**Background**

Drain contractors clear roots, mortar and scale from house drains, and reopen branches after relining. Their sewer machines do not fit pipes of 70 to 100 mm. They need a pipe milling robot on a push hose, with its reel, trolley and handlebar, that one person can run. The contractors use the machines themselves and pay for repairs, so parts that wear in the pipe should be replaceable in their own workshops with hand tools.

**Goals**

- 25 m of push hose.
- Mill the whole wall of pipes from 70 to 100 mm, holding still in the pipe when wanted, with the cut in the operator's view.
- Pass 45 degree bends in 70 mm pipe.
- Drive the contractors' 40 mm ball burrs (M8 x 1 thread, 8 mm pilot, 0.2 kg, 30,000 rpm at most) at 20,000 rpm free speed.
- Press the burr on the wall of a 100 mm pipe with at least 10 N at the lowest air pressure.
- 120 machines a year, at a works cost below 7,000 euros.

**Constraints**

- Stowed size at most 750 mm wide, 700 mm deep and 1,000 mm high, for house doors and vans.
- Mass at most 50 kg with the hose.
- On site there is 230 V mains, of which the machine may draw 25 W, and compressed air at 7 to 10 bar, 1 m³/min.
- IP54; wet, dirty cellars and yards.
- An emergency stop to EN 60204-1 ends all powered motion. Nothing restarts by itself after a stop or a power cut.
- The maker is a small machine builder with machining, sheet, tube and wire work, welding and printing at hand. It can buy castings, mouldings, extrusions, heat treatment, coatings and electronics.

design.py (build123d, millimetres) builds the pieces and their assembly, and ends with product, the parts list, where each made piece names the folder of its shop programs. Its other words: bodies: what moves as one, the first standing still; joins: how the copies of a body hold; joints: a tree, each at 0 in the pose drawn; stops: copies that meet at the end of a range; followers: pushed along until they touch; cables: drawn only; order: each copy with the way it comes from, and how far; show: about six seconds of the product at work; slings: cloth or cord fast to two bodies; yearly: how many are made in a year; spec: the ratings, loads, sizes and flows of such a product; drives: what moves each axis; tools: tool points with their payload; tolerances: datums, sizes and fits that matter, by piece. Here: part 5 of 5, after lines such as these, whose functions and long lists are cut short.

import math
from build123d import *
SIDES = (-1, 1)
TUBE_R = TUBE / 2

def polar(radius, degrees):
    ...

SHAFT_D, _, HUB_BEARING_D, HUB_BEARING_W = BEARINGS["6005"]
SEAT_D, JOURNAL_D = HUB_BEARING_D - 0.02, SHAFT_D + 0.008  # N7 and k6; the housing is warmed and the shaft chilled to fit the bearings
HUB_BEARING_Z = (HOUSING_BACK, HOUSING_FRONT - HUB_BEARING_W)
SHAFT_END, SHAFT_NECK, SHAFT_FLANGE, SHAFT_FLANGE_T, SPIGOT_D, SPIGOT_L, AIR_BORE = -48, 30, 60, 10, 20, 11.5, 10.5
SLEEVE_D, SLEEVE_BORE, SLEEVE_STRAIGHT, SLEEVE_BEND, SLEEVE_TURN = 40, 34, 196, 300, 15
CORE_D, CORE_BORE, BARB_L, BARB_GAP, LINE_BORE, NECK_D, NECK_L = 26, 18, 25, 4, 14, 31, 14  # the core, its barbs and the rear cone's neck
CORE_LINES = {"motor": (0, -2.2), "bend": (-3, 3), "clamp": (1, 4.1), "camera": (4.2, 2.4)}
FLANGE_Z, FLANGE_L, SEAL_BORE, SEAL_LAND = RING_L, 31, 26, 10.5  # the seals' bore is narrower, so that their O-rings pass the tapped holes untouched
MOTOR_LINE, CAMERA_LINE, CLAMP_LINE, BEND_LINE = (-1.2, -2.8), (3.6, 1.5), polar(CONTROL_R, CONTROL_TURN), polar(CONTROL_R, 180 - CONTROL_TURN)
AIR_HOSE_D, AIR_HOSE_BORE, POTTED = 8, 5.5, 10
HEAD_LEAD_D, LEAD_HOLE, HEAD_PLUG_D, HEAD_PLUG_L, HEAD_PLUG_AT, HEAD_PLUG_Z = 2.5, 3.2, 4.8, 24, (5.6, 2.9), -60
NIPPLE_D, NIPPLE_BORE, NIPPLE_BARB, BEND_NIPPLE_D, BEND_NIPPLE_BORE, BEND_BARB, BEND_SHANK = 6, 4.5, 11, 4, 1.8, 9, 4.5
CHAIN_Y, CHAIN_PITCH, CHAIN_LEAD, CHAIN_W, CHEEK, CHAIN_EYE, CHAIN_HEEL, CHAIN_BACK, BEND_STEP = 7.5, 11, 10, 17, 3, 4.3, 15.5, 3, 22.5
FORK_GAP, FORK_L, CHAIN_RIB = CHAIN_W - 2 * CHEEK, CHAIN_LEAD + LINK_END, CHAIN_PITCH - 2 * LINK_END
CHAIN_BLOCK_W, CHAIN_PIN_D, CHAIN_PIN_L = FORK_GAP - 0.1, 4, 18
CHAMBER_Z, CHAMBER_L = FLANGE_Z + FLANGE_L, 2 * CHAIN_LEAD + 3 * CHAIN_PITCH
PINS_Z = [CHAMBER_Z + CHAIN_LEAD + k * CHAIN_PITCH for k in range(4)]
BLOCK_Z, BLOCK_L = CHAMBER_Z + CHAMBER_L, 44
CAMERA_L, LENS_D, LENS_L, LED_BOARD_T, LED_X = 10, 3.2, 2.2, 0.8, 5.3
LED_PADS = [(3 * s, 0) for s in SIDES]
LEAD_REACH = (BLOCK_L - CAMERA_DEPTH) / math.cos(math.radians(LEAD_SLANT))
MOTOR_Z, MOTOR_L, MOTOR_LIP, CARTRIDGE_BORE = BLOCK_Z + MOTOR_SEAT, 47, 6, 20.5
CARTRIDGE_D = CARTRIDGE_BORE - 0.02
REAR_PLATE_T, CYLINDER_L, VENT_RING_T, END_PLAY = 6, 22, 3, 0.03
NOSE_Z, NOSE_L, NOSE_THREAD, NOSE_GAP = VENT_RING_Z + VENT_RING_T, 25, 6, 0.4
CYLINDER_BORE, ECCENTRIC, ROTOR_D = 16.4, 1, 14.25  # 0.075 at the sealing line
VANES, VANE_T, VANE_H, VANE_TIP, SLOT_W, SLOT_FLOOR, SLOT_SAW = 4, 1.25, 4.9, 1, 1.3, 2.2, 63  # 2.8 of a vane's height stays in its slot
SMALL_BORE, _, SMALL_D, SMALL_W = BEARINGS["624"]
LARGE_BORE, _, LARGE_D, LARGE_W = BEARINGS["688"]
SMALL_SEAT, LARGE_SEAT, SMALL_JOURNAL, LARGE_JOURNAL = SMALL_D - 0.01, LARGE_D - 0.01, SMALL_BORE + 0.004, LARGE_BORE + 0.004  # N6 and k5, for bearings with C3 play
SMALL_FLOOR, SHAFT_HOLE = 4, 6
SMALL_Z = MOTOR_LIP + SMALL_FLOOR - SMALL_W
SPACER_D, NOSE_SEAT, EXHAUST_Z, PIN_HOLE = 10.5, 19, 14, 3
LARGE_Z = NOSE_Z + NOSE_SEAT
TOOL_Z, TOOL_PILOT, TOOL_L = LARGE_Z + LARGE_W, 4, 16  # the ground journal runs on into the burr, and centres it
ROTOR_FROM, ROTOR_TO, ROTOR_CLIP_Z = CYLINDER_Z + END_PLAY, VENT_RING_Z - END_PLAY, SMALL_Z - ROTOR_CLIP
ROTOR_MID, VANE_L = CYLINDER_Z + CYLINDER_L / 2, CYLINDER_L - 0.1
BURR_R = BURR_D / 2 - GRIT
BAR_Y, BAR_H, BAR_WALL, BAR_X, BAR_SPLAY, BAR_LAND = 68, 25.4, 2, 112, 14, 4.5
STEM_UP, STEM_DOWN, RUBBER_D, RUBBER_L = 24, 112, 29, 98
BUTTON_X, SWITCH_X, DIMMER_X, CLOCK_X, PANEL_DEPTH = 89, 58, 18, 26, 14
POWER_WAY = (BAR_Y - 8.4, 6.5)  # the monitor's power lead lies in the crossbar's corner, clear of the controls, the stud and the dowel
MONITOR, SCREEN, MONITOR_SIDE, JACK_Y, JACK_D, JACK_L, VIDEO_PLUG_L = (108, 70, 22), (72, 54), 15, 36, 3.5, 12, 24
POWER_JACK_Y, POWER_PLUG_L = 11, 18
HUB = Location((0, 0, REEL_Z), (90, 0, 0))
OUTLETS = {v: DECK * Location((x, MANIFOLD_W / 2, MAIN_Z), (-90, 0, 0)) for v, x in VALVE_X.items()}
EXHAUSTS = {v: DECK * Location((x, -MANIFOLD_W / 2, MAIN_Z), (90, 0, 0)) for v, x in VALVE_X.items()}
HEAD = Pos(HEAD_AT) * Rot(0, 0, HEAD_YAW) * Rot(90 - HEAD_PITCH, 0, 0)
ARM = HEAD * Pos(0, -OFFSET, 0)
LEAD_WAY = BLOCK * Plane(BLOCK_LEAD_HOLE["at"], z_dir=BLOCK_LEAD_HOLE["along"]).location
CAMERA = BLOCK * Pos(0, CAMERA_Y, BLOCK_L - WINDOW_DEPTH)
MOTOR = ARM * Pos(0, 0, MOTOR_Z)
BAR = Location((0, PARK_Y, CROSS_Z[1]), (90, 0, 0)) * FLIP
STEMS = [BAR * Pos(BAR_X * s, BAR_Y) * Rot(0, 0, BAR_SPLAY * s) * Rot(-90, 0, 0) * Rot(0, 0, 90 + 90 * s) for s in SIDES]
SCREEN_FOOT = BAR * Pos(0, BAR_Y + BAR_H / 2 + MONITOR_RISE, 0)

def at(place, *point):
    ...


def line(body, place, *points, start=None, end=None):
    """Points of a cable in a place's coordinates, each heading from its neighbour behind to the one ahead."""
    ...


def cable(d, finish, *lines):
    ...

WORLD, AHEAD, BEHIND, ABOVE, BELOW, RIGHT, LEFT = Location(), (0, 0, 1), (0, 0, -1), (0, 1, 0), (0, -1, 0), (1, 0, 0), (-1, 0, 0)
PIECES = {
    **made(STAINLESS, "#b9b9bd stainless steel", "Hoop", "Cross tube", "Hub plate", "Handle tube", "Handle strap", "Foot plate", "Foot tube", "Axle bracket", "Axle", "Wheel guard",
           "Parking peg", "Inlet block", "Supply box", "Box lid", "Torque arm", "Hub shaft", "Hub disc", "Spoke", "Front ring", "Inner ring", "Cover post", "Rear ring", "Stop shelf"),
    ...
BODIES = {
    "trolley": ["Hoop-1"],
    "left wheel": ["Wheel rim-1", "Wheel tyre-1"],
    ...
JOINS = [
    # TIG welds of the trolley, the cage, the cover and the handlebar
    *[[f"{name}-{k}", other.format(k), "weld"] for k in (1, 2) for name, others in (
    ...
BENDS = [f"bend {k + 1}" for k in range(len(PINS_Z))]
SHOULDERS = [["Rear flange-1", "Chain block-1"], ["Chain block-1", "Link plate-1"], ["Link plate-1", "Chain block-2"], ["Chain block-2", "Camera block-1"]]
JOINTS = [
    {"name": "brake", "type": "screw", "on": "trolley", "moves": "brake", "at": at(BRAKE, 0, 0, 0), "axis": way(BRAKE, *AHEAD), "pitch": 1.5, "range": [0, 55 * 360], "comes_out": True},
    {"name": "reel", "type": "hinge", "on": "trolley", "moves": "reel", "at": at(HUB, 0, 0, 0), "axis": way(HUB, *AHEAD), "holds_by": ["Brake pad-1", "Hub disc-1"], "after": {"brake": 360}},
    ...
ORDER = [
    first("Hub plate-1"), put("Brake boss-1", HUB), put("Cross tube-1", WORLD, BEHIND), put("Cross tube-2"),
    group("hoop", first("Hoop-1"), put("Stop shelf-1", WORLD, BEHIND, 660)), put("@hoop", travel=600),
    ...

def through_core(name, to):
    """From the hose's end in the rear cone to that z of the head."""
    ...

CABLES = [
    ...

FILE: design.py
    # the monitor's power lead takes 12 V and 0 V from the spiral lead's end, and runs along the crossbar below the controls to the right grip tube
    cable(3.5, "black plastic", line("handlebar", BAR, (TUBE_R + 2 - BAR_X, BAR_Y - 5, 3.5), end=(1, -0.7, 0.6)),
          line("handlebar", BAR, *[(x, *POWER_WAY) for x in (2 - BUTTON_X, SWITCH_X)], start=RIGHT, end=RIGHT), line("handlebar", BAR, (BUTTON_X, POWER_WAY[0], 0), end=RIGHT),
          line("handlebar", STEMS[1], (TUBE_R, 0, -1.5), (0, 0, STEM_UP - 10), start=(-1, 0, 0.3), end=AHEAD), line("handlebar", STEMS[1], (0, 0, STEM_UP + 20), end=AHEAD),
          line("handlebar", SCREEN_FOOT, (99, 32, -3), (106, 46, 6), (117, 34, 14), (108, 16, 9), (88, POWER_JACK_Y, 0), (MONITOR[0] / 2 + POWER_PLUG_L, POWER_JACK_Y, 0), end=LEFT)),
    cable(AIR_HOSE_D, "black plastic", through_core("motor", 0), line("head", ARM, (*MOTOR_LINE, FLANGE_Z - NIPPLE_BARB), end=AHEAD)),
    *[cable(4, colour, through_core(name, 2), line("head", ARM, (*place, FLANGE_Z - BEND_BARB), end=AHEAD))
      for name, colour, place in (("bend", "white plastic", BEND_LINE), ("clamp", "#3fae5c plastic", CLAMP_LINE))],
    cable(HEAD_LEAD_D, "black plastic", through_core("camera", HEAD_PLUG_Z - 20), line("head", HEAD, (*HEAD_PLUG_AT, HEAD_PLUG_Z), end=AHEAD)),
    # the bow under the inner hose is the 10 mm of slack that the arm takes up as it curls
    cable(HEAD_LEAD_D, "black plastic", line("head", HEAD, (*HEAD_PLUG_AT, HEAD_PLUG_Z + HEAD_PLUG_L), *[(*CORE_LINES["camera"], z) for z in (-BARB_L, 2)], start=AHEAD, end=AHEAD),
          line("head", ARM, (*CAMERA_LINE, FLANGE_Z), (*CAMERA_LINE, CHAMBER_Z)),
          line("middle link", ARM, *[(x, y, sum(PINS_Z) / 4 + z) for x, y, z in ((4.1, -4, -19.5), (3.2, -9, -14), (-3, -11, 0), (3.2, -9, 14), (4.1, -4, 21.5))]),
          line("nose", LEAD_WAY, (0, 0, 0), (0, 0, LEAD_REACH)), line("nose", CAMERA, (1.2, 0, -CAMERA_L), end=AHEAD)),
    *[cable(0.8, colour, line("nose", CAMERA, (2.5, 0, -CAMERA_L - 3), (x, y, -CAMERA_L - 1), (x, y, 0), end=AHEAD)) for colour, (x, y) in zip(("red plastic", "black plastic"), LED_PADS)],
]


def fit(d, z, size, position=None, y=0):
    """A round face about z, drawn at the middle of its band."""
    return {"at": [d / 2, y, z], "size": size, "ra": 0.8, **({"position": position} if position else {})}


def flat(point, within):
    return {"at": list(point), "place": within}


def held(*features, datums=()):
    return {"general": "ISO 2768-mK", "features": list(features), **({"datums": [list(p) for p in datums]} if datums else {})}


# Of the rotor's 0.075 gap, the bands below and the cartridge's play in its housing take 0.065 at most. Of its 0.06 end play, the two ground lengths take 0.01.
_rotor_face, _wall = polar(6, 45), CARTRIDGE_D / 2 - 0.8
_cheeks = lambda z: [flat((FORK_GAP / 2 * s, 0, z), 0.02) for s in SIDES]
TOLERANCES = {
    "Hub housing": held(*[fit(SEAT_D, z + HUB_BEARING_W / 2, "JS7") for z in HUB_BEARING_Z]),
    "Hub shaft": held(fit(JOURNAL_D, 0, "js6")),
    "Motor housing": held(fit(CARTRIDGE_BORE, ROTOR_MID, "JS6")),
    "Rear plate": held(fit(CARTRIDGE_D, REAR_PLATE_T / 2, "js6"), fit(SMALL_SEAT, SMALL_FLOOR / 2, "JS6", 0.01), datums=[(_wall, 0, REAR_PLATE_T), (CARTRIDGE_D / 2, 0, REAR_PLATE_T / 2)]),
    "Motor cylinder": held(fit(CARTRIDGE_D, CYLINDER_L / 2, "js6"), fit(CYLINDER_BORE, CYLINDER_L / 2, "JS6", 0.02, -ECCENTRIC), flat((_wall, 0, CYLINDER_L), 0.005),
                           datums=[(_wall, 0, 0), (CARTRIDGE_D / 2, 0, CYLINDER_L / 2)]),
    "Nose cap": held(fit(CARTRIDGE_D, 2, "js6"), fit(LARGE_SEAT, NOSE_SEAT + LARGE_W / 2, "JS6", 0.02), datums=[(_wall, 0, 0), (CARTRIDGE_D / 2, 0, 2)]),
    "Rotor": held(fit(LARGE_JOURNAL, LARGE_Z + LARGE_W / 2, "js5"), fit(SMALL_JOURNAL, SMALL_Z + SMALL_W / 2, "js5", 0.01),
                  {**fit(ROTOR_D, ROTOR_MID, "js6", 0.01), "at": [*polar(ROTOR_D / 2, 45), ROTOR_MID]}, flat((*_rotor_face, ROTOR_TO), 0.005),
                  datums=[(*_rotor_face, ROTOR_FROM), (LARGE_JOURNAL / 2, 0, LARGE_Z + LARGE_W / 2)]),
    "Vane": held(flat((-2, 0, VANE_T / 2), 0.02), flat((-2, VANE_L / 2, 0), 0.02), datums=[(-2, 0, -VANE_T / 2), (-2, -VANE_L / 2, 0)]),
    "Rear flange": held(*_cheeks(FLANGE_L + CHAIN_LEAD)),
    "Camera block": held(*_cheeks(-CHAIN_LEAD)),
    "Chain block": held(*[flat((0, 3, CHAIN_BLOCK_W / 2 * s), 0.02) for s in SIDES]),
}

product = {
    "name": "Pipe milling robot with hose reel",
    "yearly": 120,
    "pieces": PIECES,
    "bodies": BODIES,
    "joins": JOINS,
    "joints": JOINTS,
    "stops": [{"joint": name, "at": end, "between": pair} for name, pair in zip(BENDS, SHOULDERS) for end in (0, BEND_STEP)]
    + [{"joint": "brake", "at": 0, "between": ["Brake nut-1", "Hub plate-1"]}],
    # air under the vanes, and then their own spin, holds them out
    "followers": [{"joint": f"vane {k + 1}", "between": [f"Vane-{k + 1}", "Motor cylinder-1"], "toward": 1} for k in range(VANES)],
    "slings": [["Bending tube-1", "head", "nose"], ["Inner hose-1", "head", "nose"]],
    "drives": [
        # With 10 bar at the reel, 1 mm2 of leaks and dry friction: 0.23 N m stalled, 0.11 at 12,000 rpm and 0.03 at 20,000. With 7 bar it gives about two thirds of this torque
        {"joint": "spindle", "by": ["Motor cylinder-1", "Rotor-1"], "rated": 0.1, "peak": 0.2, "speed": 120000},
        # 8.5 bar give 4.3 N m about the chain, of which the rubber takes back 0.8 when straight and 2.9 at the full curl. The one chamber is listed at each of its four pins
        *[{"joint": name, "by": pair, "rated": 1.3, "peak": 3.3, "speed": 10} for name, pair in zip(BENDS, (
            ["Rear flange-1", "Chain block-1"], ["Chain block-1", "Bending tube-1"], ["Bending tube-1", "Chain block-2"], ["Chain block-2", "Camera block-1"]))]],
    "tools": [{"on": "Burr-1", "at": at(MOTOR, 0, 0, TOOL_Z + BURR_R), "payload_kg": 0.2}],
    "tolerances": TOLERANCES,
    "cables": CABLES,
    "order": ORDER,
    "show": [
        {"move": {"brake": 360}, "seconds": 0.5},
        {"move": {"hose.slide": 250, "reel": 45}, "seconds": 1.3},
        {"move": {"hose.turn": 120}, "seconds": 0.8},
        {"light": True, "seconds": 0.2},
        {"move": {**{name: 17 for name in BENDS}, "spindle": 720}, "seconds": 1.7},
        {"move": {"hose.turn": -60, "spindle": 1800}, "seconds": 1.6, "steady": True},
        {"move": {**{name: 0 for name in BENDS}, "hose.turn": 0, "spindle": 2160}, "seconds": 1.7},
        {"move": {"hose.slide": 0, "reel": 0}, "seconds": 1}],
    "spec": {"grams": 45000, "volts": 230, "watts": 25, "ip": 54, "rpm": 20000,
             "flows": [{"of": "air", "bar": 10, "in": at(ARM, *MOTOR_LINE, FLANGE_Z + 2), "out": at(MOTOR, *polar(11, 270), NOSE_Z + EXHAUST_Z), "bore": 0.5},
                       {"of": "air", "bar": 8.5, "in": at(ARM, *BEND_LINE, FLANGE_Z + 2), "out": at(ARM, *BEND_LINE, BLOCK_Z - 3), "bore": 1.5},
                       {"of": "air", "bar": 2, "in": at(ARM, *CLAMP_LINE, FLANGE_Z + 2), "out": at(HEAD, 0, (CORE_D + SLEEVE_BORE) / 4, -60), "bore": 1.2},
                       {"of": "air", "bar": 10, "in": at(HUB, 0, 0, SHAFT_END + 20), "out": at(OUTLETS["motor"], 0, 0, 0), "bore": 4},
                       *[{"of": "air", "bar": bar, "in": at(OUTLETS[v], 0, 0, -8), "out": at(EXHAUSTS[v], 0, 0, 0), "bore": bore} for v, bar, bore in (("motor", 10, 4), ("clamp", 2, 2), ("bend", 8.5, 0.5))]]},
}
